We need a net cleaning crawler for fish-farm service crews, together with its skid: hose reel, cradle that can be raised, and a hand control with a stop button. Crews wash pen nets from small workboats, and slow, narrow washers cost them whole days of calm weather. It should clean at least 1.7 m in one pass at 21 m/min, on steep net as well as flat, down to 50 m. It must go both ways, turn, and pull 1.5 kN in all to drag its hose. In the water it may be at most 20 kg heavy. The pilot steers by camera.

The boat already has a pump and a control cabinet. They give us 324 l/min with 147 bar left at the crawler, 24 V for the skid on a 125 A fuse, and no more than 60 V DC for anything under water. We want 100 m of hose on the reel, and it has to wind in as fast as the crawler drives. The whole thing travels by lorry, so keep it within 2.55 m wide, 3.25 m long, 2.1 m high and 1.7 t. The boat's crane handles 700 kg at full reach, and that is what lifts the crawler in and out. With the crane away, crews must still be able to work on its underside, with the open end at least 1.1 m above the deck and held mechanically.

We'll build about 20 a year. We're a marine fabrication shop with no injection moulding machines or press tools, so nothing should depend on them. Everything lives in salt water or spray.

**Design reasoning**

**What the brief comes down to**

On a steep net, weight does not hold the machine on, so something must press it there. At 50 m the sea adds 5 bar. The cradle must raise the crawler itself, and the crane limit caps the crawler at 700 kg.

**Decisions**

1. **The wash water does the pressing.** Three rotors stand 640 apart, each with two jets below and a Ø450 propeller above. A 2.8 mm nozzle recoils with about 150 N. At an effective lever of 264 × sin 65° = 239 mm, two give 72 N·m. At an estimated 300 rpm that is 2.3 kW a rotor. Electric thrusters of that power would draw about 140 A at 48 V through the tether, so they lose. The estimated 390 N of thrust, less 127 N of upward recoil, leaves about 260 N a rotor on the net.

2. **Jets splayed past the discs.** Tilted 65° and turned outward, the jets meet a flat net at radius 322. The washed width is 2 × (640 + 322) = 1,924 mm, and neighbouring bands overlap by 4.

3. **Belts outside, rollers between.** Belts alone, 2,126 apart, would let the net belly into the discs. Four Ø240 rollers, and the drive covers between them, hold it 10 above the belts' tread ahead of the discs and behind them. The nozzle guards lie at 12 and the discs at 14, so net that still bellies in between meets the smooth guards first.

4. **Track drives inside the chassis.** Reducer and motor are 110 + 140 = 250 long, and the side plates leave only 120, so motors in the wheels lose. One sealed housing lies between the front rollers and one between the rear, each driving one side.
   - Speed: 3,000 rpm / 96 on a pitch circle 704 mm round gives 22 m/min.
   - Pull: 500 W gives 1.59 N·m, × 96 × 0.72 = 110 N·m. At 112 mm that is 980 N a side.
   - Shaft: its weakest section is the Ø25 end in the reducer. Taken as Ø21 for the key seat, it sees 91 MPa of torsion at the 165 N·m peak. Annealed 316 yields at about 118 in shear; fatigue at the key seat has to be worked out.
   - An Oldham coupling takes up misalignment between housing and roller.

5. **One metal in the sea.** Chassis, housings and shafts are 316, so no metal corrodes for another. At 5 bar the Ø205 × 3 housing carries 0.5 × 102.5 / 3 = 17 MPa and the Ø220 × 2 rollers 28, where 316 yields at about 205. Buckling and the rollers' flat ends are still to be calculated. Two lip seals rated 10 bar guard each shaft, O-rings seal the caps, and a probe reports leaks. Wet shafts run in acetal or water-lubricated bushes.

6. **Foam placed high.** The crawler weighs 629 kg and displaces 602 l: 629 − 602 × 1.025 = 12 kg heavy. Rollers and pillars are welded tight, so that the air in them adds lift. The belly's foam block trims it level.

7. **A narrow reel with its axis along the skid.** Turned across, the Ø1,750 reel leaves 3,250 − 1,750 = 1,500 for the 1,358 mm crawler, its cradle and the hose's bend behind it, which is too tight. A wide, low drum would fit, but its hose would have to be guided over a longer way. This one is 708 between flanges and holds four layers, about 88 m. The rest lies in the core and runs loose to the crawler. The hose stops at radius 626, and the flanges at 875 also enclose its float.

8. **A chain ring on the flange.** Driving the reel's shaft directly would need 1,100 N·m from the motor. A ring of 325 teeth on a 15-tooth sprocket brings that to 51 N·m, which a 32 cm³ hydraulic motor gives at 120 bar.
   - The outer layer pulls 1,100 / 0.603 = 1.8 kN.
   - Peak chain pull is 1,400 / 0.821 = 1.7 kN on a 22 kN chain.
   - At 8.3 rpm even the inner layer winds 22 m/min.
   - Self-aligning bearings forgive the welded pedestals. A spring-applied brake holds the reel.

9. **A hinged cradle with one cylinder.** It lifts the crawler's high end least and its open end most, which is where people work. The crawler needs 629 × 9.81 × 0.874 = 5.4 kN·m, about 6.1 with the cradle. A Ø50 cylinder at 80 bar pushes 15.7 kN. At its shortest lever, 0.61 m, that is 9.6 kN·m. A holding valve stops it sinking, and two props with spring bolts lock at 18.5°, 29° and 35.5°.

10. **An aluminium skid.** The 150 × 100 × 10 beams weigh 12.4 kg/m. The same outline in 5 mm steel weighs 18.8 and rusts wherever the paint is chipped.

11. **Loose in the trays.** The crawler only lies between end plates and chocks, so four ratchet straps (only their holes are in the model yet) hold it down to the cradle on the road, in waves and whenever it is raised. Each hooks into a hole in a tray's outer wall, runs over the track and loops round the pillar behind it. Tightened to 2 kN each, they press with about 7.8 kN, more than the crawler's weight of 6.2. Two hoops, 640 apart, take the crane's slings. The tether's slack passes over the cross beam, so nothing of the frame closes round it.

**Hose, cables and stop**

Water goes through a swivel in one stub shaft, a DN32 hose rated 205 bar, a gooseneck and a manifold to three rotary joints. Current enters through the other stub to a slip ring inside the core. The motor lead loses 0.43 Ω × 20 A = 8.6 V, so the cabinet sends 56.6 V for 48 V motors. A potted converter makes 12 V for cameras and lamps. The stop button drops the skid's power pack, and through a separate loop the tracks and water pump, if the boat's cabinet can take that loop: to be asked of the buyer.

**Making, at 20 a year**

- Plates, flanges, deck and rings: laser cut, some folded or rolled. Holes are tapped afterwards, and hinge eyes opened in line after welding.
- Beams and tubes: sawn.
- Rods for hoops and guards: bent, with plain radii.
- Shafts, caps, hubs and acetal wheels: turned. Housing seats keep a little stock and are ground after welding.
- Propellers: investment cast by a foundry, then ground and broached.
- Discs: spun. Ducts: vacuum formed with 3° of draft.
- Side plates and fairing: routed. Other foam is sawn or routed; the centre duct's is poured.
- Bought: motors, reducers, belts, chain, power pack, cylinder, seals, swivel, slip ring, cameras, hose and ratchet straps.

**Assembly**

1. Weld the skid; paint it, the control post and its holster; fit power pack, post and reel motor. Here and later, set fixed stainless in sealing compound wherever it meets aluminium.
2. Lower the complete reel into its open pedestals, shim it, then fit chain and swivel.
3. Pin in cradle, cylinder and props.
4. Weld the chassis; fit joints, hoses and foam; close the belly.
5. Push the rotors in from below; add propellers from above.
6. Fit rollers, leak-tested drive housings, wheels and belts; tension the belts.
7. Add the intake guards, upper plate, ducts and cameras.
8. Seat the crawler and strap it down, connect and wind the hose, and test the stop.

For service, the outer side plates come off to reach the belts, and hand holes in the reel's flange reach the slip ring.

**Check against the brief**

The model still lacks four things needed before release: the straps, the hose guide, a belt tread that catches in the mesh, and liners in the holes where spring bolts, shackles and strap hooks move.

| Target | Verdict |
|---|---|
| 1.7 m washed | Width met: 1.92 m on flat net, 1.90 m where it bulges to the rollers or guards. There a strip of 19 to 23 mm between bands depends on jet spread: to be tested, and the jets splayed further if it stays dirty |
| 21 m/min | The drives give 22 at rated motor speed. Slip is to be tested, and so is cleaning: at 300 rpm a jet passes every 35 mm |
| 1.5 kN pull | Missed: the drives give 1.96 kN, but 1,500 / 780 = 1.9 times the pressing force is more than friction gives on wet twine. The belts need a tread that catches in the mesh without cutting it; its shape has to be worked out and tried on the net |
| Both ways, turning, steering by camera | One reversing drive a side and a camera facing each way; handling on the net is to be tested |
| Steep net | About 780 N of pressing force, to be tested |
| 50 m depth | Shaft seals are rated for twice the pressure; the whole is to be tested |
| 20 kg heavy | 12 kg by calculation; to be tested in the sea |
| 324 l/min, 147 bar | Hose, swivel and joint seals are rated 205 bar or more; the whole circuit is to be tested |
| 24 V, 125 A; 60 V | Current met: estimated 101 A peak. Voltage not shown: 56.6 V at full load, but from a 60 V supply that leaves no margin above it. Its tolerance, and what braking motors feed back, must be worked out |
| 100 m hose, winding speed | Length met: 88 m wound with the crawler connected, and room for the rest. The innermost layer winds 22 m/min, only just the crawler's speed: to be tested under load. Safe winding missed: someone must guide the hose, and at 1.8 kN it can drag a hand into the reel. The skid needs a hose guide worked from out of reach of the reel; how it travels and what moves it have to be worked out |
| Lorry and deck | Met without the hose guide: 2.93 × 2.42 × 1.88 m, 1.5 t. The guide's room within the 2.55 m has to be worked out |
| Crane, 700 kg | Met dry: 629 kg. The 71 left for slings, hanging hose and undrained water are to be tested |
| 1.1 m underneath | Height met: 1.24 m at the top lock. The strength of props and bolts in waves must be proved by calculation before anyone works below |
| 20 a year, no injection moulding or press tools | Met for the pieces we make; ducts, discs and propellers need only simple forming and wax tools. Open for the belts: their pitch and tread are our own, and a way to make them without a press mould must be found |
| Salt water and spray | To be tested: stainless bolts can corrode the skid's aluminium where paint is chipped. So the control post and its holster are painted too, and fixed stainless is set in sealing compound wherever it meets aluminium. Spring bolts, shackles and strap hooks move, and wear the paint off their holes, which need liners. 316 can pit in crevices under seals and washers: anodes or rinsing have to be settled |

Trade-offs I accept:

- The tether is heavy in the sea and needs floats clipped on.
- The centre of buoyancy stands only about 6 mm above the centre of gravity, so the crawler rights itself weakly.
- The tracks have no brake or encoder; the pilot corrects by eye.
- The rollers' surface runs 7 % faster than the belts, so they scrub where the net touches them; wear on the twine is to be tested.

design.py (build123d, millimetres) builds the pieces and their assembly, and ends with product, the parts list, where each made piece names the folder of its shop programs. Its other words: bodies: what moves as one, the first standing still; joins: how the copies of a body hold; joints: a tree, each at 0 in the pose drawn; stops: copies that meet at the end of a range; loops: pins that close a linkage; couples: gears, screws, belts and cables; followers: pushed along until they touch; cables: drawn only; order: each copy with the way it comes from, and how far; show: about six seconds of the product at work; yearly: how many are made in a year; spec: the ratings, loads, sizes and flows of such a product; drives: what moves each axis; tools: tool points with their payload. Part 1 of 7:

FILE: design.py
"""Tracked net washer on its skid, with hose reel and lifting cradle."""

from functools import cache
from math import acos, asin, atan2, cos, degrees, dist, hypot, pi, radians, sin, sqrt, tan

from build123d import *


# ---------------------------------------------------------------- skid frame
FRAME_L, FRAME_W, FRAME_TOP = 2800, 2270, 300
BEAM_W, BEAM_H, BOX_R = 100, 150, 3
BEAM_WALL, BOX_WALL = 10, 6
FRAME_UNDER, FRAME_INSIDE = FRAME_TOP - BEAM_H, FRAME_W / 2 - BEAM_W
THIN, PLATE, THICK, HEAVY = 6, 10, 15, 20  # aluminium plate
CORNER_X, CORNER_Y = (FRAME_L - BEAM_W) / 2, (FRAME_W - BEAM_W) / 2
JACK_X, JACK_W, JACK_Z = -570, 60, 60
CROSS_X, CROSS_W = -380, 150
SHELF_BEAM_X, SHELF_BEAM_H = 50, 80
SHELF_Y, SHELF_W = 420, 520
SHELF_L = SHELF_BEAM_X - BEAM_W / 2 - CROSS_X - CROSS_W / 2
SHELF_X = CROSS_X + CROSS_W / 2 + SHELF_L / 2
PACK_BOLTS = [(x, y) for x in (-115, 115) for y in (-60, 60)]
PANEL_X, PANEL_Y, PANEL_W, PANEL_H, PANEL_SOCKETS = -1370, -815, 170, 66, [(42, 36), (-42, 36)]  # it stands on the rear beam, and its sockets face aft
GUIDE_HOLE, GUIDE_BORE, GUIDE_OUT, GUIDE_X, GUIDE_Z = 63, 50, 44, (-1090, -860), 230  # two lugs with grommets carry the feeds along the inside of the beam
LUG_L, LUG_H, LUG_EYE, SHACKLE_PIN = 120, 85, 52, 16
SLING_L, SLING_W, SLING_T, SLING_PLIES = 460, 70, 10, 6

# ---------------------------------------------------------------- reel
REEL_Z, REEL_D, CORE_D = 1004, 1750, 800
REEL_X0, REEL_X1 = -1278, -550  # outer faces of the flanges
CORE_L = REEL_X1 - REEL_X0 - 2 * PLATE
NOTCH_L, NOTCH_ANGLE = 120, 70  # the tether leaves the core here
PEDESTAL_FOOT, PEDESTAL_NECK, PEDESTAL_NECK_Z, EAR_Z, SLOT_R = 690, 130, 1050, 1125, 42
PEDESTAL_SLOPE = degrees(atan2(PEDESTAL_NECK_Z - FRAME_TOP, PEDESTAL_FOOT - PEDESTAL_NECK))
HAND_HOLES_R, HAND_HOLE_D, HAND_COVER_D, HAND_COVER_T, HAND_SCREW_R = 260, 200, 240, 3, 110
BLOCK_D, BLOCK_W, BLOCK_BOLT_R, BLOCK_LEAD_IN = 220, 68, 92, 4
# Both forks are wider than their blocks. Once the reel is in, four spacers are cut to suit the wide fork and two shims to suit the narrow one.
SHIM_T = 2
LEAD_PLATE_T, BLOCK_SPACER, SPACER_D, SPACER_WALL, CHAIN_SPACER_WALL = 6, 48, 25, 6, 4
FORK_W = BLOCK_W + 2 * SHIM_T
PEDESTALS = [(-CORNER_X, FORK_W), (CROSS_X, BLOCK_W + LEAD_PLATE_T + BLOCK_SPACER)]  # middle, room between the plates
REEL_BEARING, REEL_BEARING_IN = (70, 125, 31), 14  # 2214, self-aligning
STUB_FLANGE_D, STUB_FLANGE_T, STUB_BOLT_R, STUB_PILOT = 140, 12, 56, 60
FORK_OUT = [REEL_X0 - (-CORNER_X + FORK_W / 2), CROSS_X - PEDESTALS[1][1] / 2 - REEL_X1]
# The swivel is carried by the stub alone. Its fork straddles a post with room to spare, and takes only the drag of its seal.
STUB_PROUD, SWIVEL_HEXAGON, SWIVEL_FORK, TORQUE_POST_L = 8, (55, 20), (24, 10), 50  # the hexagon's flats and length, the fork's place and thickness
SLIP_RING_D, SLIP_RING_L, SLIP_RING_END, SLIP_RING_FLANGE, SLIP_RING_SCREW_R = 130, 170, 185, (184, 12), 82  # inside the core
LEAD_TUBE_D, LEAD_TUBE_WALL, LEAD_BORE, LEAD_REACH = 40, 3, 50, 40  # the tube has 5 of room all round in the stub and in the slip ring's mouth
LEAD_SLOT, LEAD_DOG = (8, 32), (6, 20)  # the slot's width and length, the dog's diameter and place
LEAD_BOSS_D, LEAD_BOSS_L, LEAD_BOSS_WALL, LEAD_PORT = 80, 80, 6, (26, 28)  # the port's diameter and place
RING_IN, RING_BOLT_R, RING_SPACER_R, RING_OUT, RING_T, RING_BOLTS, RING_CLOCK = 770, 790, 806, 832, 8, 28, 10.6
CHAIN_PITCH, CHAIN_ROLLER, CHAIN_TOOTH, WHEEL_T = 15.875, 10.16, 5.3, 8  # ISO 606 10B-1
RING_TEETH, SPROCKET_TEETH = 325, 15
CHAIN_X = REEL_X1 + PLATE + WHEEL_T / 2
MOTOR_Y, MOTOR_Z, MOTOR_BOLT, MOTOR_PILOT = 765, 385, 53.2, 82.5  # SAE A flange
MOTOR_PAD_W, MOTOR_PAD_T, MOTOR_PAD_Z = 130, 25, 230
BRACKET_SHIM_T = 5  # chosen once the reel is in, to bring the idlers into line with the chain ring
MOTOR_CLAMP_Y, MOTOR_CLAMP_Z, MOTOR_TRAVEL = 45, 265, 26  # the slots take up one pitch of chain
MOTOR_X = CROSS_X - CROSS_W / 2 - MOTOR_PAD_T - BRACKET_SHIM_T
CHAIN_IDLER_R, CHAIN_IDLER_ASIDE, CHAIN_IDLER_RING = 905, 76, (16, 28, 18)  # two idlers lay the chain half way round the sprocket
HOOD_R, HOOD_T, HOOD_W, HOOD_ANGLE, HOOD_LEG = 57, 3, 48, 75, 580  # its legs end about 180 past the chain's nips on the ring
HOOD_POST_D, HOOD_POST_ASIDE, CHAIN_COVER_HALF = 16, 150, 200
FLANGE_ROOM, HOOD_NOTCH_AT = 10, 310  # hood and cover keep this far from the flange, for its run-out; the legs are notched from here on
HOSE_D, HOSE_LAYERS, HOSE_TURNS, HOSE_STEP, HOSE_LENGTHS = 46, 4, 7, 60, 45
HOSE_TIES = [(1, 134), (1, 246), (2, 142), (4, 150), (5, 134), (3, 238)]  # turns from the end, angle
PLUG_D, PLUG_L, PLUG_ANGLE = 38, 100, 254  # joins the wound leads to the last length
PLUG_BESIDE = (HOSE_D + PLUG_D) / 2 + 0.2
FLOAT_D, FLOAT_L, FLOAT_RISE = 140, 190, 6
WRAP_PITCH, WRAP_RIB = 28, 7

# ---------------------------------------------------------------- pendant post
POST_X0, POST_X1, POST_HEAD_X1, POST_Z0, POST_TOP = -600, -460, -390, 170, 1200
POST_BOLTS = [(x, z) for x in (-570, -490) for z in (195, 260)]
POST_GROOVE, POST_GROOVE_PITCH = (4, 1), 12
PENDANT_X, PENDANT_Z, PENDANT_W, PENDANT_D = -535, 890, 64, 56
HOLSTER_H, HOLSTER_WALL, HOLSTER_SCREWS = 100, 4, (25, 75)
PEGS = [(PENDANT_X + x, 1060) for x in (-52, 52)]
BOX_X, BOX_Z, BOX_W, BOX_H, BOX_D, BOX_LID = -450, 935, 76, 116, 45, 12
BOX_SCREWS, LID_SCREWS = [(0, -25), (0, 25)], [(x, y) for x in (-31, 31) for y in (-51, 51)]
VALVE_BOARD, BOARD_T, BOARD_EDGE = (60, 84), 1.6, 4

# ---------------------------------------------------------------- cradle; u, v, w are the crawler's own axes
TILT, DATUM_X, DATUM_Z = 15, 447, 480
HINGE_X, HINGE_Z, HINGE_R, PIN_D, PIN_HOLE = -320, 985, 45, 25, 25.3
LIFT = 36.5  # the cylinder's end lies beyond the rails' last hole, so that the loaded cradle reaches it
UPRIGHT_Y = (855, 1045)  # inner faces
HINGE_LUG_Y = (885, 1015)
HINGE_TUBE_D, HINGE_BUSH_D, HINGE_BUSH_LIP, HINGE_PLAY = 60, 35, 2.5, 2
HINGE_TUBE_L = UPRIGHT_Y[1] - UPRIGHT_Y[0] - THICK - 2 * (HINGE_BUSH_LIP + HINGE_PLAY)
HINGE_PIN_L = UPRIGHT_Y[1] - UPRIGHT_Y[0] + THICK + HEAVY + 1
TRAY_U, TRAY_HALF, TRAY_IN, TRAY_OUT, TRAY_R = -38, 686, 970, 1160, 9
TRAY_LIP, TRAY_KNEE, TRAY_H, TRAY_FLARE, TRAY_PEAK = 45, 100, 204, 24, 310
CHOCK_U, CHOCK_W, CHOCK_H = -689, 130, 150
STRAP_HOLE_D, STRAP_HOLE_X, STRAP_HOLE_IN = 22, 100, 28  # for the hooks of the straps that hold the crawler down; from the tray's middle and from its edge
ARM_U0, ARM_U1, ARM_V, ARM_W = -715, 300, 1095, 80
REAR_MEMBER_U, MID_MEMBER_U, MID_MEMBER_W = -650, 60, 100
SEAT_X, SEAT_D, BUFFER_D, BUFFER_H = 790, 90, 75, 25
PROP_U, PROP_W, PROP_L, PROP_R = -285, -48, 575, 30
PROP_ROLLER_AT, PROP_ROLLER_D, PROP_ROLLER_PIN, PROP_SLOT = (591, -14), 28, 8, (10, 32)  # the slot's width and depth
LOCK_AT, LOCK_PIN, LOCK_STROKE, LOCK_LEVER, LOCK_LIFTS = 555, 16, 16, 110, (18.5, 29, 35.5)  # a rail has a hole for each of these lifts
RAIL_X0, RAIL_X1, RAIL_Y, RAIL_H = -230, 255, 1063, 82
CYLINDER_LUG, CYLINDER_LUG_W, CYLINDER_EYE_W, CYLINDER_Z = 55, 88, 40, 225

# ---------------------------------------------------------------- crawler: chassis
AXLE_U, AXLE_W, SHAFT_D = 549, 130, 35
DECK_U, DECK_V, DECK_W, DECK_T = 597, 973, 300, 4
DECK_UNDER = DECK_W - DECK_T
CHEEK_T, CHEEK_W, BELLY_W, BELLY_T, BELLY_HOLE = 10, 70, 80, 1.5, 64  # the belly lies 14 above the rotors' hubs
DECK_WINDOWS = [(215, 560, 170, 420), (515, 615, 120, 590), (0, 845, 130, 130)]  # u, v, length, width, on both sides of both axes; under fairing and guards
DECK_BAYS = [(-215, 0, 170, 480), (215, 90, 170, 300)]
WALL_U, WALL_T, WALL_FLANGE, WALL_WINDOW = 385, 2, 45, (170, 46)
WALL_IN, DECK_BEAM_U, DECK_BEAM_H = WALL_U - WALL_T, 588, 40
BELLY_SCREWS = [(s * (WALL_U + 25), v) for s in (1, -1) for v in range(-900, 901, 360)]
# Two stringers run from cheek to cheek beside the rotary joints. With 850 N on a disc's rim a rotor leans less than 0.1 degree.
STRINGER_U, STRINGER_T, RIB_H, SLOT_PLAY = 77.5, 3, 128, 0.6  # stringers and ribs are slotted into each other
HOSE_WINDOW, STRINGER_WINDOWS = (110, 54), (0, 200, -200, 440, -440, 840, -840)
HANGER_D, HANGER_IN, HANGER_V = 12, 15, (110, 330, 530, 750, 930)  # let into the stringers, they hold the belly's middle against the rotors' suction
HANGERS = [(u, s * v) for u in (STRINGER_U, -STRINGER_U) for s in (1, -1) for v in HANGER_V]
STANDOFF_D, STANDOFF_SPIGOT = 16, 10  # plug welded from below
BEARING_ARM_V, COVER_R, COVER_T, COVER_V, COVER_START, COVER_FLAT = 300, 118, 2, 316, 30, 104
COVER_END, COVER_SCREW_FLAT, COVER_SCREW_ANGLES = -150, 70, (-65, -135)
COVER_LUG_FLAT, COVER_LUG_DEEP = 58, 17  # behind the cover's middle screw
BUSH_D, BUSH_FLANGE_D, BUSH_FLANGE_T, BUSH_L, BUSH_SINK = 55, 100, 20, 35, 7
BUSH_SCREWS = [(0, 39), (-39, 0), (0, -39)]
ENTRY_U, ENTRY_L, ENTRY_W, ENTRY_T, NECK_V = 525, 290, 115, 4, -45
ENTRY_HOLE, CONVERTER_V, SENSOR_V = 46, 40, 120  # a drive housing goes in with its connector on
SADDLE_V, SADDLE_T, SADDLE_BOLT_U = 90, 16, (482, 568)
GUARD_U, GUARD_V, GUARD_T = 440, 205, 12
GUARD_MID = (GUARD_V + DECK_V) / 2
GUARD_SCREWS = [(u, v) for u in (467, 540) for v in (-340, 340)]
BASKET_U0, BASKET_U1, BASKET_V, BASKET_R, BASKET_ROD, BASKET_RAILS = 410, 590, 190, 24, 8, (325, 430, 535)
BASKET_BARS = [(450, BASKET_V - BASKET_ROD), (BASKET_U1 - BASKET_ROD, 158)]
BASKET_FOOT_W, BASKET_FOOT_T, BASKET_SCREWS = 20, 3, (-30, 30)
# With its foam and its sealed rollers, housings and pillars the crawler displaces 602 l, so its 629 kg weigh about 12 kg in the sea.
# The foam lies high and the belly's share aft, so that the centre of buoyancy stands about 6 above the centre of gravity and it floats level.
FOAM_T, FOAM_ROOM = RIB_H, 6.5  # under the deck; from a stringer's middle, so that it passes the hangers
FOAM_IN, FOAM_OUT = STRINGER_U - FOAM_ROOM, STRINGER_U + FOAM_ROOM
FOAM_W = DECK_UNDER - FOAM_T
HOSE_POCKET, HOSE_BED_W = [(-410, 17), (-232, 17, 170), (-55, -288), (-55, 228), (-180, 173, 170), (-410, 173)], 220  # the three branch hoses lie in it
KEEL_FOAM_W, KEEL_FOAM_V, HOSE_FOAM_V, HOSE_FOAM_L, HOSE_FOAM_STEP = 84, (716, 970), (80, 308), 214, 25  # between the stringers; each joint keeps an open well
BELLY_FOAM, BELLY_FOAM_AT, FOAM_BLOCK_T = (275, 1870, 85), (-222, 32), 150  # their sizes trim the crawler
WEDGE_FOAM, WEDGE_V = [(WALL_U, 180), (425, 180), (492, 256), (585, 256), (585, DECK_UNDER), (WALL_U, DECK_UNDER)], (315, 915)
TRACK_FOAM_U, TRACK_FOAM_W, TRACK_FOAM_KEEL, TRACK_FOAM_APEX, TRACK_FOAM_NOTCH = 425, 190, (190, 170), 440, (62, 310)

# ---------------------------------------------------------------- crawler: rollers and tracks
ROLLER_D, ROLLER_L, ROLLER_V0, ROLLER_TUBE_D, ROLLER_WALL = 240, 615, 322, 220, 2
ROLLER_DISC_T, ROLLER_DISC_IN = 5, 23
SIDE_V, SIDE_T, SIDE_GAP = DECK_V + CHEEK_T, 20, 120
TRACK_V, SIDE_OUT = SIDE_V + SIDE_T + SIDE_GAP / 2, SIDE_V + 2 * SIDE_T + SIDE_GAP
SIDE_U, SIDE_BOTTOM, SIDE_APEX, SIDE_SLOPE, SIDE_R, SIDE_SHOULDER_R = 661, 18, 522, 22, 112, 100
SIDE_SHOULDER = SIDE_APEX - SIDE_U * tan(radians(SIDE_SLOPE))
BELT_W, BELT_T, BELT_LUG, BELT_TOOTH, BELT_TOOTH_W, BELT_TEETH = 115, 10, 12, 9.5, 50, 72
BELT_CORD = 4  # from the belt's inner face; on this line belt and wheel both have a pitch of 41.4
WHEEL_R, WHEEL_W, WHEEL_TEETH = AXLE_W - BELT_T - BELT_LUG, 100, 17
HUB_D, HUB_FLANGE_D, HUB_FLANGE_T, HUB_BOLT_R = 60, 110, 10, 43
ROAD_U, ROAD_D, IDLER_W, IDLER_D, IDLER_SLOT = 282, 160, 400, 110, (320, 456)
ROAD_W = BELT_T + BELT_LUG + ROAD_D / 2
SPINDLE_D, SLEEVE_D, SLEEVE_WALL, WASHER_T, LIMITER_T = 20, 12, 1.5, 3, 1
SPINDLES = [(s * u, w) for u, w in ((ROAD_U, ROAD_W), (452, 241), (444, 202), (77, 205)) for s in (1, -1)]
BRIDGE_U, BRIDGE_BOLTS = 212, (250, 280, 310, 340)
HUB_COVER_D, HUB_COVER_T, HUB_COVER_SCREW_R, HUB_WINDOW_D = 184, 3, 82, 140
ROD_D, ROD_END_U, TAB_U, TAB_T, TAB_IN, CLIP_U, CLIP_IN = 8, 480, 512, 3, 34, (148, 445), 16
STRIP_SCREW_U, STRIP_W = (70, 210, 350, 410), 56
STRIP_H, STRIP_T = 24, 4  # two strips stiffen each outer plate's lower edge from inside
SHAFT_V0, SHAFT_V1 = 241, TRACK_V + WHEEL_W / 2 - 0.5
HUB_KEY_V, HUB_KEY_L, KEY_L = 1060, 70, 32  # DIN 6885

# ---------------------------------------------------------------- crawler: drive housings, along v
HOUSING_D, HOUSING_V0, HOUSING_V1 = 205, -160, 153  # all of 316 like the deck, so that no metal corrodes for another
HOUSING_WALL, HOUSING_SEAT, HOUSING_RING_L = 3, 181, 36
SEAT_L, SEAT_LEAD_IN, RING_NECK_WALL = 22, (1, 3), 6  # the seam lies on a neck behind the seat; seat and face are ground true after welding
HOUSING_BORE = HOUSING_D - 2 * HOUSING_WALL
CAP_T, CAP_SPIGOT, CAP_BOLT_R, CAP_BOLTS, CAP_RING = 15, 20, 96.5, 6, 4
RING_GROOVE = (7, 11.9, 3.2)  # from, to, deep
DRIVE_BEARING, DRIVE_SEAL = (40, 68, 15), (35, 52, 7)  # 6008 and DIN 3760: the seal land passes through the bearing untouched
GEARBOX_V, GEARBOX_L, GEARBOX_D, GEARBOX_BOLT_R, MOTOR_SCREW_R = 126, 110, 120, 68, 53
DRIVE_BEARING_V, DRIVE_SHAFT_V0, DRIVE_KEY_V = 132, 87, 107
COUPLING_D, COUPLING_L, COUPLING_DISC_D, COUPLING_DISC_T, TONGUE_W, TONGUE_H = 95, 38.5, 120, 32, 24, 10.5
DRIVE_SHAFT_V1 = SHAFT_V0 - COUPLING_DISC_T - 1
NECK_D, NECK_SPIGOT, NECK_TOP = 32, 24, DECK_W + ENTRY_T + 1  # the connector seals on the neck itself
LEAK_BOARD, LEAK_BOARD_LIFT, CAP_FLOOR, PROBE_R = (64, 44), 6, 12, 64

# ---------------------------------------------------------------- crawler: rotors, along w
ROTOR_PITCH = 640
ROTORS = (-ROTOR_PITCH, 0, ROTOR_PITCH)
DISC_D, DISC_T, DISC_W, DISC_H, DISC_R = 630, 3, 14, 36, 25
BACKING_D, BACKING_T = 250, 8  # with it a disc bears 850 N at its rim
DISC_STUD_R, DISC_STUD_L, DISC_PILOT = (62, 110), 20, 10  # the studs are welded inside, so that the face on the net is smooth
NOZZLE_GUARD, NOZZLE_GUARD_AT, NOZZLE_GUARD_SPIGOT = (36, 2), (270, 10), (12, 8)  # a low lens that eases the twine over the jet's hole; radius and angle
PIPE_D, PIPE_WALL, PIPE_W, PIPE_SOCKET = 18, 3, 42, 7
PIPE_KNEE, PIPE_BEND, PIPE_BEND_R, PIPE_LEG = 225, 25, 54, 60  # the bend splays the jet outward
ROTOR_HUB_D, ROTOR_HUB_TOP, ROTOR_FOOT_D, ROTOR_FOOT_W, ROTOR_BORE = 90, 66, 48, 52, 18
# Two jets of 150 N at this tilt turn a rotor at about 300 rpm; its 390 N of thrust less their recoil hold it on the net with 260 N.
# They meet the net 322 from the axis, so the three washed bands overlap.
JET_TILT, JET_HOLE, NOZZLE_D, HOLDER_D, HOLDER_L = 65, 22, 2.8, 32, 30
JOINT_W, JOINT_D, JOINT_FLANGE_D, JOINT_FLANGE_T, JOINT_BOLT_R = 170, 96, 140, 16, 59
JOINT_NOSE_D, JOINT_FLAT, JOINT_FLAT_L = 76, 44, 48  # the stud coupling seals on this flat, ISO 9974-1
PORT_W, CARTRIDGE, CARTRIDGE_W, CARTRIDGE_SCREW_W = 238, (35, 60, 68), 204, 266  # carbide face seals: nothing slides on the shaft
SLEEVE_FLAT, SLEEVE_FLAT_L, SLEEVE_SLIDE = 18, 12, 3  # the flat drives the cartridge's sleeve, and the shaft slides in it
SHAFT_PORT = (20, 8)  # the water enters the shaft by two slots that lie along it, since it turns under bending
ROTOR_BUSH, ROTOR_BUSH_FLANGE = (40, 50, 30), (60, 5)  # the sea lubricates them
JOURNAL_PLAY, SLEEVE_ROOM = 0.3, 0.25  # a bush closes when it is pressed in and swells; the cartridge's sleeve has room to follow the shaft
ROTOR_PLAY, SUPPORT_COLLAR, SUPPORT_END_ROOM = 1.5, (65, 4), 2  # the tube's collar sets its height; deck, foot and weld then stray 0.75 at most
ROTOR_WAIST, ROTOR_END_D, CUP_SEAT_D = 34, 30, 36
SUPPORT_D, SUPPORT_BORE, SUPPORT_FOOT_D, SUPPORT_FOOT_T, SUPPORT_TOP, GUSSET_T = 60, 49, 215, 6, 525, 4
CUP_D, CUP_W, CUP_ROOF_W = 100, 515, 535
PROP_D, PROP_HUB_D, PROP_HUB_W, PROP_HUB_H, PROP_PITCH, PROP_BLEND, PROP_KEY_L = 450, 56, 585, 72, 450, 3, 50
BLADE_STATIONS = [(15, 12, 9), (70, 42, 8), (130, 50, 6.5), (185, 26, 5), (235, -18, 4)]  # radius, middle of the chord, thickness
INLET_U, INLET_V, INLET_D, INLET_WALL, INLET_R, INLET_TOP = -435, 95, 38, 4, 60, 738
MANIFOLD, MANIFOLD_PORTS, MANIFOLD_BOLTS = (60, 200, 70), (-55, 0, 55), (-45, 45)
INLET_BORE, INLET_BOSS, INLET_SPIGOT = 25, (50, 54), (36, 6)  # the boss lifts the union above fairing and bolts, where a socket reaches it
OUTLET_U, UNION_FLATS, UNION_SOCKET, FERRULE_D, FERRULE_L = INLET_U - 2 * INLET_R, 60, 26, 58, 72  # ISO 8434-1 size 38S
BRANCH_STUD, CORE_STUD = (22, 12, 32, 10, 30, 14, 14), (33, 20, 46, 24, 42, 18, 25)  # ISO 8434-1 20S and 30S: stud, hexagon and cone, each with its length, and bore
BRANCH_END, CORE_END = (30, 36, 28, 46, 14), (42, 50, 54, 68, 25)  # thread, flats, ferrule, length, bore
OUTLET_W, OUTLET_HEADING, ELBOW_R = 380, 150, 50  # an elbow sends the hose aft, level with the net and this far above it
HOSE_BEND_R, HOSE_BEND = 230, 50  # in the cradle the restrictor lies bent aside, clear of the pedestal
GRIP_D, GRIP_L, GRIP_EYE, GRIP_EYE_T, TETHER_LUG_W = 52, 170, (-622, 168), 8, 70  # the grip takes the tether's pull to the deck

# ---------------------------------------------------------------- crawler: upper body
UPPER_W, UPPER_T, PILLAR_D = 555, 5, 35
PILLAR_WALL, PILLAR_PLUG = 1.5, (4, 25)  # the plug's rim and length
UPPER_HOLE_R, UPPER_WINDOW, DUCT_FOAM_BELOW = 295, (640, 550), 28  # under the ducts' flanges
UPPER_UNDER = UPPER_W - UPPER_T
GROMMET_HOLE, TONGUE_BAY = 50, (-400, 40)  # the bay's floor and half width
DUCT_BOLT_U, DUCT_BOLT_V = 138, 279
PILLARS = [(u, s * v) for v in (ROTOR_PITCH / 2, ROTOR_PITCH + DUCT_BOLT_V) for s in (-1, 1) for u in (DUCT_BOLT_U, -DUCT_BOLT_U)]
DUCT_BOLTS = [(u, v + s * DUCT_BOLT_V) for v in ROTORS for s in (-1, 1) for u in (DUCT_BOLT_U, -DUCT_BOLT_U) if abs(v + s * DUCT_BOLT_V) < ROTOR_PITCH]
DUCT_T, DUCT_FLANGE_R, DUCT_FLAT, DUCT_MOUTH_R, DUCT_R, DUCT_KNEE, DUCT_TOP = 4, 360, 300, 268, 242, 603, 732
DUCT_DRAFT = 3
DUCT_RIM_H, DUCT_RIM_T = 36, 3
CENTRE_FLANGE_U, CENTRE_BASE, CENTRE_CROWN, CENTRE_BORE_R, CENTRE_TOP = 390, (372, 282), (356, 270), 232, 784
NOTCH_U, NOTCH_V = 283, 67
HOOP_ROD, HOOP_W, HOOP_TOP = 18, 135, 874  # each is lifted by one of the 4 m slings, which then lean less than 5 degrees
HOOP_RIB, HOOP_RIB_T = (236, 30), 6
EYE_U, EYE_ROD, EYE_W, EYE_TOP = -455, 18, 132, 885
EYE_KNEE, EYE_LEAN, EYE_KNEE_R = 530, 11, 40  # its legs go on through the upper plate and lean together on a foot on the deck
EYE_FOOT, EYE_BOLTS = (55, 72), [(-425, -20), (-425, 20)]  # one bolt goes into a weld nut, the other into the manifold
CAGE_U, CAGE_R, CAGE_END, CAGE_ROD, CAGE_BARS, CAGE_RAILS, CAGE_FEET = 385, 340, 65, 6, 21, (340, 430, 487, 538), (2, 8, 12, 18)
CAGE_HEADS = (3, 10, 17)
CAGE_BIG_R = CAGE_R + (ROTOR_PITCH**2 + (CAGE_U - CAGE_R) ** 2) / (2 * (CAGE_U - CAGE_R))
CAGE_CROSSING = CAGE_ROD - 0.25  # crossed wires sink into each other as they are welded
CAGE_SWEEP = degrees(atan2(ROTOR_PITCH, CAGE_BIG_R - CAGE_U))
FAIRING_T, CAGE_TAB_T, CAGE_TAB_IN = 20, 5, 28
MAST_U, MAST_W, MAST_T, MAST_WEB_TOP, MAST_FOOT_T, MAST_SCREW = 296, 70, 3, 790, 6, (335, 55)
MAST_BASE = UPPER_W + DUCT_T + MAST_FOOT_T
CAMERA_U, CAMERA_W, CAMERA_TILT, CAMERA_D, CAMERA_L, CAMERA_HOOPS, CAMERA_ROD = 338, 852, 22, 66, 190, (-22, 48), 6
LAMP_U, LAMP_W = 352, 715
LOOP_ROD, LOOP_U, LOOP_L, LOOP_W = 5, 330, 95, 728
SPLITTER_U, SPLITTER_V, SPLITTER_L, SPLITTER_D = 270, -130, 260, 70

# ---------------------------------------------------------------- standard parts
PITCH = {3: 0.5, 4: 0.7, 5: 0.8, 6: 1, 8: 1.25, 10: 1.5, 12: 1.75, 14: 1.5, 16: 1.5, 20: 1.5, 22: 1.5, 24: 2, 30: 2, 32: 1.5, 33: 2, 42: 2}
HEXAGON = {6: (10, 4, 5.2), 8: (13, 5.3, 6.8), 10: (16, 6.4, 8.4), 12: (18, 7.5, 10.8), 16: (24, 10, 14.8), 20: (30, 12.5, 18)}  # flats, head, nut
CAP_HEAD = {3: (5.5, 2.5), 4: (7, 3), 5: (8.5, 4), 6: (10, 5), 8: (13, 6), 10: (16, 8)}  # head, key
BUTTON_HEAD = {5: (9.5, 2.75, 3), 6: (10.5, 3.3, 4), 8: (14, 4.4, 5), 10: (17.5, 5.5, 6)}  # head, height, key
BEARING_PRESS = 0.02  # m5 shafts and N7 housings; the bearings have C3 clearance for it
WELD_NUTS = {6: (11, 5, 8), 10: (17, 8, 12.5)}  # DIN 929: flats, height, hole
KEYS = {25: (8, 7, 4), 30: (8, 7, 4), 35: (10, 8, 5)}  # shaft: width, height, depth in the shaft

X, Y, Z = Vector(1, 0, 0), Vector(0, 1, 0), Vector(0, 0, 1)
BASE = (Align.CENTER, Align.CENTER, Align.MIN)
CRAWLER = Pos(DATUM_X, 0, DATUM_Z) * Rot(0, TILT, 0)


# ================================================================ modelling aids
def at(x=0, y=0, z=0, up=Z, across=None):
    """A place whose z runs along up; where up is level, its y points to the sky."""
    across = across or (X if abs(up.Z) > 0.99 else Z.cross(up))
    return Location(Plane((x, y, z), x_dir=across, z_dir=up))


def polar(r, angle, centre=(0, 0)):
    return centre[0] + r * cos(radians(angle)), centre[1] + r * sin(radians(angle))


def circle_of(r, count, start=0):
    return [polar(r, start + 360 * k / count) for k in range(count)]


def world(u, v, w):
    return (CRAWLER * Pos(u, v, w)).position


def lifted(point, angle):
    """Where a point of the cradle lies once it is raised so far."""
    return (Pos(HINGE_X, 0, HINGE_Z) * Rot(0, -angle, 0) * Pos(point - (HINGE_X, 0, HINGE_Z))).position


def outline(*corners):
    """A face through the corners (x, y); a third number rounds that corner, or chamfers it if negative."""
    points, runs = [Vector(c[0], c[1]) for c in corners], []
    for k, (point, corner) in enumerate(zip(points, corners)):
        size = corner[2] if len(corner) > 2 else 0
        back, on = (points[k - 1] - point).normalized(), (points[(k + 1) % len(points)] - point).normalized()
        half = radians(back.get_angle(on)) / 2
        reach = size / tan(half) if size > 0 else -size
        crest = point + (back + on).normalized() * (size / sin(half) - size) if size > 0 else None
        runs.append((point + back * reach, crest, point + on * reach))
    edges = []
    for (start, crest, end), (following, _, _) in zip(runs, runs[1:] + runs[:1]):
        if (end - start).length > 1e-6:
            edges.append(Edge.make_line(start, end) if crest is None else Edge.make_three_point_arc(start, crest, end))
        if (following - end).length > 1e-6:
            edges.append(Edge.make_line(end, following))
    face = Face(Wire(edges))
    return face if face.normal_at().Z > 0 else -face


def half_section(*corners):
    """The same through (radius, z), ready to revolve about z."""
    return Plane.XZ * outline(*corners)


def cut_holes(places, d, depth=None):
    with Locations(*places):
        Hole(d / 2, depth)


def cut_threads(places, m, depth):
    """Blind tapped holes; the tap drill goes three pitches deeper."""
    with Locations(*places):
        Cylinder(m / 2, depth, align=(Align.CENTER, Align.CENTER, Align.MAX), mode=Mode.SUBTRACT)
        Cylinder((m - PITCH[m]) / 2, depth + 3 * PITCH[m], align=(Align.CENTER, Align.CENTER, Align.MAX), mode=Mode.SUBTRACT)


def cut_key_seat(d, z, length):
    """A DIN 6885 seat on the +x side of a shaft along z."""
    width, _, depth = KEYS[d]
    with BuildSketch(Plane((d / 2 - depth, 0, z), x_dir=Z, z_dir=X)) as seat:
        SlotOverall(length, width)
    extrude(seat.sketch, amount=depth + 1, mode=Mode.SUBTRACT)


def keyway_reach(d):
    return d / 2 + KEYS[d][1] - KEYS[d][2] + 0.3


def cut_keyway(d):
    """A DIN 6885 keyway on the +x side of a bore along z."""
    Box(keyway_reach(d), KEYS[d][0], 2000, align=(Align.MIN, Align.CENTER, Align.CENTER), mode=Mode.SUBTRACT)


def plate(face, t, holes=()):
    """A flat piece on z = 0; holes are (diameter, centres)."""
    with BuildPart() as part:
        extrude(face, amount=t, dir=Z)
        for d, centres in holes:
            cut_holes([(x, y, t) for x, y in centres], d)
    return part.part


def disc(d, t, holes=()):
    return plate(Face(Wire.make_circle(d / 2)), t, holes)


def oblong(length, width, r):
    return outline(*[(x * length / 2, y * width / 2, r) for x, y in ((-1, -1), (1, -1), (1, 1), (-1, 1))])


def round_stock(d, length, bore=0):
    return disc(d, length, [(bore, [(0, 0)])] if bore else [])


def box_section(w, h, wall, length):
    with BuildPart() as part:
        with BuildSketch():
            RectangleRounded(w, h, BOX_R)
            Rectangle(w - 2 * wall, h - 2 * wall, mode=Mode.SUBTRACT)
        extrude(amount=length)
    return part.part


def turned(*corners):
    with BuildPart() as part:
        revolve(half_section(*corners), Axis.Z)
    return part.part


def bent(d, moves, wall=0):
    """Rod or tube from the origin along z, bent toward x. A move is a straight length, or (angle, radius)."""
    place, edges = Location(), []
    for move in moves:
        if isinstance(move, tuple):
            angle, r = move
            middle, end = [place * Pos(r, 0, 0) * Rot(0, a, 0) * Pos(-r, 0, 0) for a in (angle / 2, angle)]
            edges.append(Edge.make_three_point_arc(place.position, middle.position, end.position))
        else:
            end = place * Pos(0, 0, move)
            edges.append(Edge.make_line(place.position, end.position))
        place = end
    with BuildPart() as part:
        with BuildSketch():
            Circle(d / 2)
            if wall:
                Circle(d / 2 - wall, mode=Mode.SUBTRACT)
        sweep(path=Wire(edges))
    return part.part


def hoop_moves(width, rod, height):
    """An upturned U of these outside sizes."""
    return [height - width / 2, (180, (width - rod) / 2), height - width / 2]


def pitch_radius(teeth):
    return CHAIN_PITCH / 2 / sin(pi / teeth)


def chain_wheel(teeth):
    """The face of a 10B chain wheel: a round seat for each roller, straight flanks."""
    r, seat, edges, tips = pitch_radius(teeth), CHAIN_ROLLER / 2 + 0.1, [], []
    for k in range(teeth):
        turn = Rot(0, 0, 360 * k / teeth)
        spot = lambda x, y: (turn * Pos(x, y)).position
        flank = polar(r + CHAIN_TOOTH, 180 / teeth - degrees(0.8 / r))
        root = polar(seat, 115, (r, 0))
        tips.append((spot(flank[0], -flank[1]), spot(*flank)))
        edges.append([Edge.make_line(tips[-1][0], spot(root[0], -root[1])), Edge.make_three_point_arc(spot(root[0], -root[1]), spot(r - seat, 0), spot(*root)), Edge.make_line(spot(*root), tips[-1][1])])
    return Face(Wire([e for k in range(teeth) for e in (*edges[k], Edge.make_line(tips[k][1], tips[(k + 1) % teeth][0]))]))


def wrap(wheels, grow=0):
    """The taut loop round wheels (x, y, radius) that are listed against the clock, grown outward; one that presses from outside has a negative radius."""
    leaving = []
    for (x, y, r), (x1, y1, r1) in zip(wheels, wheels[1:] + wheels[:1]):
        leaving.append(degrees(atan2(y1 - y, x1 - x) - acos((r - r1) / hypot(x1 - x, y1 - y))))
    edges = []
    for k, (x, y, r) in enumerate(wheels):
        start, (x1, y1, r1) = leaving[k - 1], wheels[(k + 1) % len(wheels)]
        sweep_angle = (leaving[k] - start) % (360 if r > 0 else -360)
        edges.append(Edge.make_three_point_arc(*[polar(r + grow, start + sweep_angle * f, (x, y)) for f in (0, 0.5, 1)]))
        edges.append(Edge.make_line(polar(r + grow, leaving[k], (x, y)), polar(r1 + grow, leaving[k], (x1, y1))))
    return Wire(edges)


# ================================================================ skid frame: welded aluminium
def mitred_beam(length):
    """Along z about its middle; +x is the outside of the frame, y is up."""
    with BuildPart() as part:
        with Locations((0, 0, -length / 2)):
            add(box_section(BEAM_W, BEAM_H, BEAM_WALL, length))
        for s in (1, -1):
            split(bisect_by=Plane((0, 0, s * (length - BEAM_W) / 2), z_dir=(-1, 0, s)), keep=Keep.BOTTOM)
    return part.part


def make_side_beam():
    with BuildPart() as part:
        add(mitred_beam(FRAME_L))
        cut_holes([at(-BEAM_W / 2, z - FRAME_TOP + BEAM_H / 2, -x, -X) for x, z in POST_BOLTS], 10, BEAM_WALL + 1)
    return part.part


def make_end_beam():
    with BuildPart() as part:
        add(mitred_beam(FRAME_W))
        cut_holes([at(0, -BEAM_H / 2, 0, -Y)], 10, BEAM_WALL + 1)  # drain
    return part.part


def drained_beam(w, h, length, wall=BOX_WALL):
    with BuildPart() as part:
        add(box_section(w, h, wall, length))
        cut_holes([at(0, -h / 2, length / 2, -Y)], 10, wall + 1)  # drain
    return part.part


def make_cross_beam():
    """The cylinder's lugs stand on its front wall."""
    return drained_beam(CROSS_W, BEAM_H, 2 * FRAME_INSIDE, BEAM_WALL)


def make_shelf_beam():
    return drained_beam(BEAM_W, SHELF_BEAM_H, 2 * FRAME_INSIDE)


def make_leg():
    return box_section(BEAM_W, BEAM_W, BOX_WALL, FRAME_UNDER - THIN)


def make_foot():
    return plate(oblong(BEAM_W, BEAM_W, BOX_R), THIN, [(10, [(0, 0)])])


def make_jack_stub():
    return box_section(JACK_W, JACK_W, BOX_WALL, FRAME_UNDER - JACK_Z - THIN)


def make_jack_pad():
    return plate(oblong(JACK_W + 16, JACK_W + 10, 8), THIN, [(10, [(0, 0)])])


def make_corner_pad():
    half = BEAM_W / 2 - BOX_R
    return plate(outline((half, -half, 4), (half, 110, 8), (-half, 110, 8), (-half, half, 8), (-110, half, 8), (-110, -half, 8)), THIN)


def make_lifting_lug():
    return plate(outline((-LUG_L / 2, 0), (LUG_L / 2, 0), (LUG_L / 2, 45, 20), (0, LUG_H + 8, 32), (-LUG_L / 2, 45, 20)), THICK, [(SHACKLE_PIN + 1, [(0, LUG_EYE)])])


def make_shelf():
    return plate(oblong(SHELF_L, SHELF_W, 4), THICK, [(10, PACK_BOLTS), (60, [(0, -170), (0, 170)])])


def make_socket_panel():
    half = PANEL_W / 2
    return plate(outline((-half, 0), (half, 0), (half, PANEL_H, 12), (-half, PANEL_H, 12)), PLATE, [(32, PANEL_SOCKETS)])


def make_cable_guide():
    """About its hole; the edge toward -x is welded to the beam."""
    return plate(outline((-GUIDE_OUT, -GUIDE_OUT), (GUIDE_OUT, -GUIDE_OUT, 30), (GUIDE_OUT, GUIDE_OUT, 30), (-GUIDE_OUT, GUIDE_OUT)), THIN, [(GUIDE_HOLE, [(0, 0)])])


def make_pedestal_plate():
    """About the reel's axis; the stub shaft drops into the slot between the ears."""
    foot, neck, ear = FRAME_TOP - REEL_Z, PEDESTAL_NECK_Z - REEL_Z, EAR_Z - REEL_Z
    side = [(PEDESTAL_FOOT, foot), (PEDESTAL_NECK, neck, 40), (PEDESTAL_NECK - 18, ear, 26), (SLOT_R, ear, 26), (SLOT_R, -SLOT_R, SLOT_R)]
    return plate(outline(*side, *[(-x, *rest) for x, *rest in side[::-1]]), PLATE, [(13, BLOCK_BOLTS)])


COVER_L = hypot(PEDESTAL_FOOT - PEDESTAL_NECK, PEDESTAL_NECK_Z - FRAME_TOP) - 24
COVER_HOLE = (82 - COVER_L / 2, 0)  # for the cable


def make_narrow_cover():
    return plate(oblong(COVER_L, PEDESTALS[0][1], 2), THIN)


def make_wide_cover():
    return plate(oblong(COVER_L, PEDESTALS[1][1], 2), THIN, [(GROMMET_HOLE, [COVER_HOLE])])


def make_motor_pad():
    """Flat bar along z."""
    with BuildPart() as part:
        Box(MOTOR_PAD_W, MOTOR_PAD_T, MOTOR_PAD_W)
        cut_holes([at(s * MOTOR_CLAMP_Y, MOTOR_PAD_T / 2, MOTOR_CLAMP_Z - MOTOR_PAD_Z, Y) for s in (1, -1)], 12)
    return part.part


def make_bracket_shim():
    return plate(oblong(MOTOR_PAD_W, MOTOR_PAD_W, 4), BRACKET_SHIM_T, [(13, [(s * MOTOR_CLAMP_Y, MOTOR_CLAMP_Z - MOTOR_PAD_Z) for s in (1, -1)])])


DRIVE_ANGLE, DRIVE_CENTRES = degrees(atan2(MOTOR_Z - REEL_Z, MOTOR_Y)), hypot(MOTOR_Y, MOTOR_Z - REEL_Z)
CHAIN_IDLERS, HOOD_POSTS = [[(CHAIN_IDLER_R - DRIVE_CENTRES, s * aside) for s in (-1, 1)] for aside in (CHAIN_IDLER_ASIDE, HOOD_POST_ASIDE)]


def on_bracket(points):
    """From the hood's own axes, in which the reel lies toward -x, to the bracket's."""
    return [polar(y, DRIVE_ANGLE + 90, polar(x, DRIVE_ANGLE)) for x, y in points]


def hood_plan(out, clear):
    """All that lies within the hood, grown by out, and clear of a circle about the reel's axis."""
    with BuildSketch() as plan:
        with BuildLine():
            ThreePointArc(hood_point(-1, 0, out), (HOOD_R + out, 0), hood_point(1, 0, out))
            Polyline(*[hood_point(side, leg, out) for side, leg in ((1, 0), (1, HOOD_LEG), (-1, HOOD_LEG), (-1, 0))])
        make_face()
        with Locations((-DRIVE_CENTRES, 0)):
            Circle(clear, mode=Mode.SUBTRACT)
    return plan.sketch


def make_motor_bracket():
    """It slides on its two bolts to tighten the chain, and is the back of the chain's guard."""
    low, back = MOTOR_PAD_Z - MOTOR_PAD_W / 2 - MOTOR_Z, hood_plan(HOOD_T + 5, RING_BOLT_R + 20)
    with BuildSketch() as bracket:
        add(outline((-95, low, 8), (85, low, 8), (85, 80, 25), (-95, 80)))
        add(back, rotation=DRIVE_ANGLE)
        with Locations(*[(s * MOTOR_CLAMP_Y - MOTOR_TRAVEL / 2, MOTOR_CLAMP_Z - MOTOR_Z) for s in (1, -1)]):
            SlotCenterToCenter(MOTOR_TRAVEL, 13, mode=Mode.SUBTRACT)
    return plate(bracket.sketch, THICK, [(MOTOR_PILOT + 0.5, [(0, 0)]), (12, [(0, -MOTOR_BOLT), (0, MOTOR_BOLT)]), (16.5, on_bracket(CHAIN_IDLERS))])


def make_chain_cover():
    """It closes the hood where the reel's flange does not."""
    plan = hood_plan(HOOD_T, REEL_D / 2 + FLANGE_ROOM)
    with BuildSketch() as cover:
        add(plan)
        Rectangle(2 * HOOD_LEG, 2 * CHAIN_COVER_HALF, mode=Mode.INTERSECT)
    return plate(cover.sketch, HOOD_T, [(32, CHAIN_IDLERS), (6.6, HOOD_POSTS)])


def make_hood_post():
    with BuildPart() as part:
        revolve(half_section((0, 0), (HOOD_POST_D / 2, 0, -1), (HOOD_POST_D / 2, HOOD_W, -1), (0, HOOD_W)), Axis.Z)
        cut_threads([at(z=HOOD_W)], 6, 12)
    return part.part


CHAIN_SPACER_L = MOTOR_X - THICK - CHAIN_X - CHAIN_IDLER_RING[2] / 2


def make_chain_spacer():
    return round_stock(SPACER_D, CHAIN_SPACER_L, SPACER_D - 2 * CHAIN_SPACER_WALL)


def hood_point(side, leg, out):
    """So far along a leg of the hood, from the end of its curve."""
    return polar(leg, side * (HOOD_ANGLE / 2 + 90), polar(HOOD_R + out, side * HOOD_ANGLE / 2))


HOOD_NOTCH = FLANGE_ROOM - (MOTOR_X - THICK - HOOD_W - REEL_X1)


def make_chain_hood():
    """About the sprocket's axis, with the reel toward -x; its legs are notched where they pass the flange."""
    with BuildPart() as part:
        with BuildSketch():
            with BuildLine():
                for out in (0, HOOD_T):
                    ThreePointArc(hood_point(-1, 0, out), (HOOD_R + out, 0), hood_point(1, 0, out))
                for side in (1, -1):
                    Polyline(hood_point(side, 0, 0), hood_point(side, HOOD_LEG, 0), hood_point(side, HOOD_LEG, HOOD_T), hood_point(side, 0, HOOD_T))
            make_face()
        extrude(amount=HOOD_W, dir=Z)
        for side in (1, -1):
            notch = [hood_point(side, leg, out) for leg, out in ((HOOD_NOTCH_AT, -1), (HOOD_LEG + 1, -1), (HOOD_LEG + 1, HOOD_T + 1), (HOOD_NOTCH_AT, HOOD_T + 1))]
            extrude(outline(*notch), amount=HOOD_NOTCH, dir=Z, mode=Mode.SUBTRACT)
    return part.part


def make_upright():
    """About the cradle's hinge."""
    foot = FRAME_TOP - HINGE_Z
    shape = outline((-130, foot), (150, foot), (150, foot + 30, 10), (HINGE_R, foot + 170, 160), (HINGE_R, HINGE_R, HINGE_R), (-HINGE_R, HINGE_R, HINGE_R), (-HINGE_R, -140, 300))
    return plate(shape, THICK, [(PIN_HOLE, [(0, 0)])])


def make_hinge_boss():
    return disc(64, HEAVY, [(PIN_HOLE, [(0, 0)])])


PROP_PIVOT = world(PROP_U, 0, PROP_W)


def prop_way(lift):
    """Along a prop from its pivot, when its roller stands on the frame."""
    drop, (along, below) = lifted(PROP_PIVOT, lift).Z - FRAME_TOP - PROP_ROLLER_D / 2, PROP_ROLLER_AT
    slope = asin(drop / hypot(along, below)) + atan2(below, along)
    return Vector(-cos(slope), 0, -sin(slope))


def make_prop_rail():
    """A bolt lies at the bottom of its hole, so that it and not the roller bears the cradle."""
    pins = [lifted(PROP_PIVOT, lift) + prop_way(lift) * LOCK_AT for lift in LOCK_LIFTS]
    return plate(outline((RAIL_X0, 0), (RAIL_X1, 0), (RAIL_X1, RAIL_H, 50), (RAIL_X0, RAIL_H, 50)), HEAVY, [(LOCK_PIN + 2, [(pin.X, pin.Z + 1 - FRAME_TOP) for pin in pins])])


def make_cylinder_lug():
    half = CYLINDER_LUG_W / 2
    return plate(outline((-CYLINDER_LUG, -half), (36, -half + 10, 32), (36, half - 10, 32), (-CYLINDER_LUG, half)), THICK, [(PIN_HOLE, [(0, 0)])])


# ================================================================ reel
HAND_HOLES, HAND_SCREWS, SLIP_RING_SCREWS = circle_of(HAND_HOLES_R, 3, 90), circle_of(HAND_SCREW_R, 4, 45), circle_of(SLIP_RING_SCREW_R, 4, 45)
BLOCK_BOLTS, LEAD_SCREWS = circle_of(BLOCK_BOLT_R, 4, 45), circle_of(BLOCK_BOLT_R, 2)

def make_plain_flange():
    cover_screws = [(x + a, y + b) for x, y in HAND_HOLES for a, b in HAND_SCREWS]
    return disc(REEL_D, PLATE, [(STUB_PILOT + 0.4, [(0, 0)]), (13, circle_of(STUB_BOLT_R, 6)), (HAND_HOLE_D, HAND_HOLES), (6, cover_screws)])


def make_hand_cover():
    return disc(HAND_COVER_D, HAND_COVER_T, [(6.6, HAND_SCREWS)])


def make_drive_flange():
    return disc(REEL_D, PLATE, [(STUB_PILOT + 0.4, [(0, 0)]), (13, circle_of(STUB_BOLT_R, 6)), (7, SLIP_RING_SCREWS), (8, circle_of(RING_BOLT_R, RING_BOLTS, RING_CLOCK))])


def make_hub_plate():
    return disc(190, HEAVY, [(STUB_PILOT + 0.4, [(0, 0)]), (12, circle_of(STUB_BOLT_R, 6)), (7, SLIP_RING_SCREWS)])


def make_reel_core():
    """Rolled and welded along -y; the notch on +y lets the tether out."""
    with BuildPart() as part:
        add(round_stock(CORE_D, CORE_L, CORE_D - 2 * THIN))
        notch = half_section((CORE_D / 2 - 20, 0), (CORE_D / 2 + 20, 0), (CORE_D / 2 + 20, NOTCH_L), (CORE_D / 2 - 20, NOTCH_L))
        revolve(Rot(0, 0, 90 - NOTCH_ANGLE / 2) * notch, Axis.Z, NOTCH_ANGLE, mode=Mode.SUBTRACT)
    return part.part


def reel_ring(outer, t):
    return disc(2 * outer, t, [(2 * RING_IN, [(0, 0)]), (9, circle_of(RING_BOLT_R, RING_BOLTS, RING_CLOCK))])


def make_spacer_ring():
    return reel_ring(RING_SPACER_R, PLATE)


def make_guard_ring():
    return reel_ring(RING_OUT, RING_T)


def make_chain_ring():
    return plate(chain_wheel(RING_TEETH), WHEEL_T, [(2 * RING_IN, [(0, 0)]), (9, circle_of(RING_BOLT_R, RING_BOLTS, RING_CLOCK))])


def stub(block_out, end, bore):
    """z runs outward from the reel's flange."""
    seat, shoulder = (REEL_BEARING[0] + BEARING_PRESS) / 2, block_out + REEL_BEARING_IN
    relief = shoulder + REEL_BEARING[2] + 1
    with BuildPart() as part:
        revolve(half_section((bore / 2, -8), (STUB_PILOT / 2, -8, -1), (STUB_PILOT / 2, 0), (STUB_FLANGE_D / 2, 0, -1), (STUB_FLANGE_D / 2, STUB_FLANGE_T, -1), (seat + 5, STUB_FLANGE_T, 2),
                             (seat + 5, shoulder, -0.5), (seat, shoulder), (seat, relief), (seat - 0.5, relief + 2), (seat - 0.5, end, -1), (bore / 2, end)), Axis.Z)
        cut_holes([(x, y, STUB_FLANGE_T) for x, y in circle_of(STUB_BOLT_R, 6)], 13)
    return part.part


WATER_STUB_L, CABLE_STUB_L = FORK_OUT[0] + FORK_W + PLATE + STUB_PROUD, FORK_OUT[1] + BLOCK_W - 8


def make_water_stub():
    with BuildPart() as part:
        add(stub(FORK_OUT[0] + SHIM_T, WATER_STUB_L, 25))
        cut_threads([at(z=WATER_STUB_L), at(z=-8, up=-Z)], 33, 24)
    return part.part


def make_cable_stub():
    return stub(FORK_OUT[1], CABLE_STUB_L, LEAD_BORE)


def make_bearing_block():
    seat, deep = (REEL_BEARING[1] - BEARING_PRESS) / 2, REEL_BEARING_IN + REEL_BEARING[2]
    with BuildPart() as part:
        revolve(half_section((seat, 0, -1), (BLOCK_D / 2, 0, -BLOCK_LEAD_IN), (BLOCK_D / 2, BLOCK_W, -BLOCK_LEAD_IN), (seat - 5, BLOCK_W, -1), (seat - 5, deep), (seat, deep)), Axis.Z)
        cut_holes([(x, y, BLOCK_W) for x, y in BLOCK_BOLTS], 13)
        cut_threads([(x, y, BLOCK_W) for x, y in LEAD_SCREWS], 6, 12)
    return part.part


def make_fork_shim():
    """It drops over the stub from above."""
    with BuildSketch() as shim:
        Circle(BLOCK_D / 2)
        with Locations((0, -BLOCK_D / 2)):
            SlotCenterToCenter(BLOCK_D, 2 * SLOT_R, rotation=90, mode=Mode.SUBTRACT)
    return plate(shim.sketch, SHIM_T, [(13, BLOCK_BOLTS)])


def make_block_spacer():
    return round_stock(SPACER_D, BLOCK_SPACER, SPACER_D - 2 * SPACER_WALL)


def make_torque_post():
    return round_stock(SPACER_D, TORQUE_POST_L, SPACER_D - 2 * SPACER_WALL)


def make_lead_plate():
    return disc(BLOCK_D, LEAD_PLATE_T, [(LEAD_TUBE_D + 0.3, [(0, 0)]), (13, BLOCK_BOLTS), (6.6, LEAD_SCREWS)])


LEAD_TUBE_L = LEAD_REACH + HEAVY + PLATE + FORK_OUT[1] + BLOCK_W + LEAD_PLATE_T


def make_lead_tube():
    """It stands still in the stub and carries the feed to the slip ring, whose dog lies in the slot at its end."""
    width, length = LEAD_SLOT
    with BuildPart() as part:
        add(round_stock(LEAD_TUBE_D, LEAD_TUBE_L, LEAD_TUBE_D - 2 * LEAD_TUBE_WALL))
        with BuildSketch(Plane((0, 0, LEAD_TUBE_L), x_dir=Z, z_dir=Y)):
            SlotCenterToCenter(2 * length, width)
        extrude(amount=LEAD_TUBE_D, mode=Mode.SUBTRACT)
    return part.part


def make_lead_boss():
    """A cap over the lead tube's mouth; the feed comes in from below."""
    r, (port, place) = LEAD_BOSS_D / 2, LEAD_PORT
    with BuildPart() as part:
        revolve(half_section((r - LEAD_BOSS_WALL, 0), (r, 0, -1), (r, LEAD_BOSS_L, -3), (0, LEAD_BOSS_L), (0, LEAD_BOSS_L - 20), (r - LEAD_BOSS_WALL, LEAD_BOSS_L - 20)), Axis.Z)
        cut_holes([at(0, -r, place, -Y)], port, 2 * LEAD_BOSS_WALL)
    return part.part


# ================================================================ pendant post
POST_GROOVES = list(range(POST_X0 + 9, POST_HEAD_X1, POST_GROOVE_PITCH))
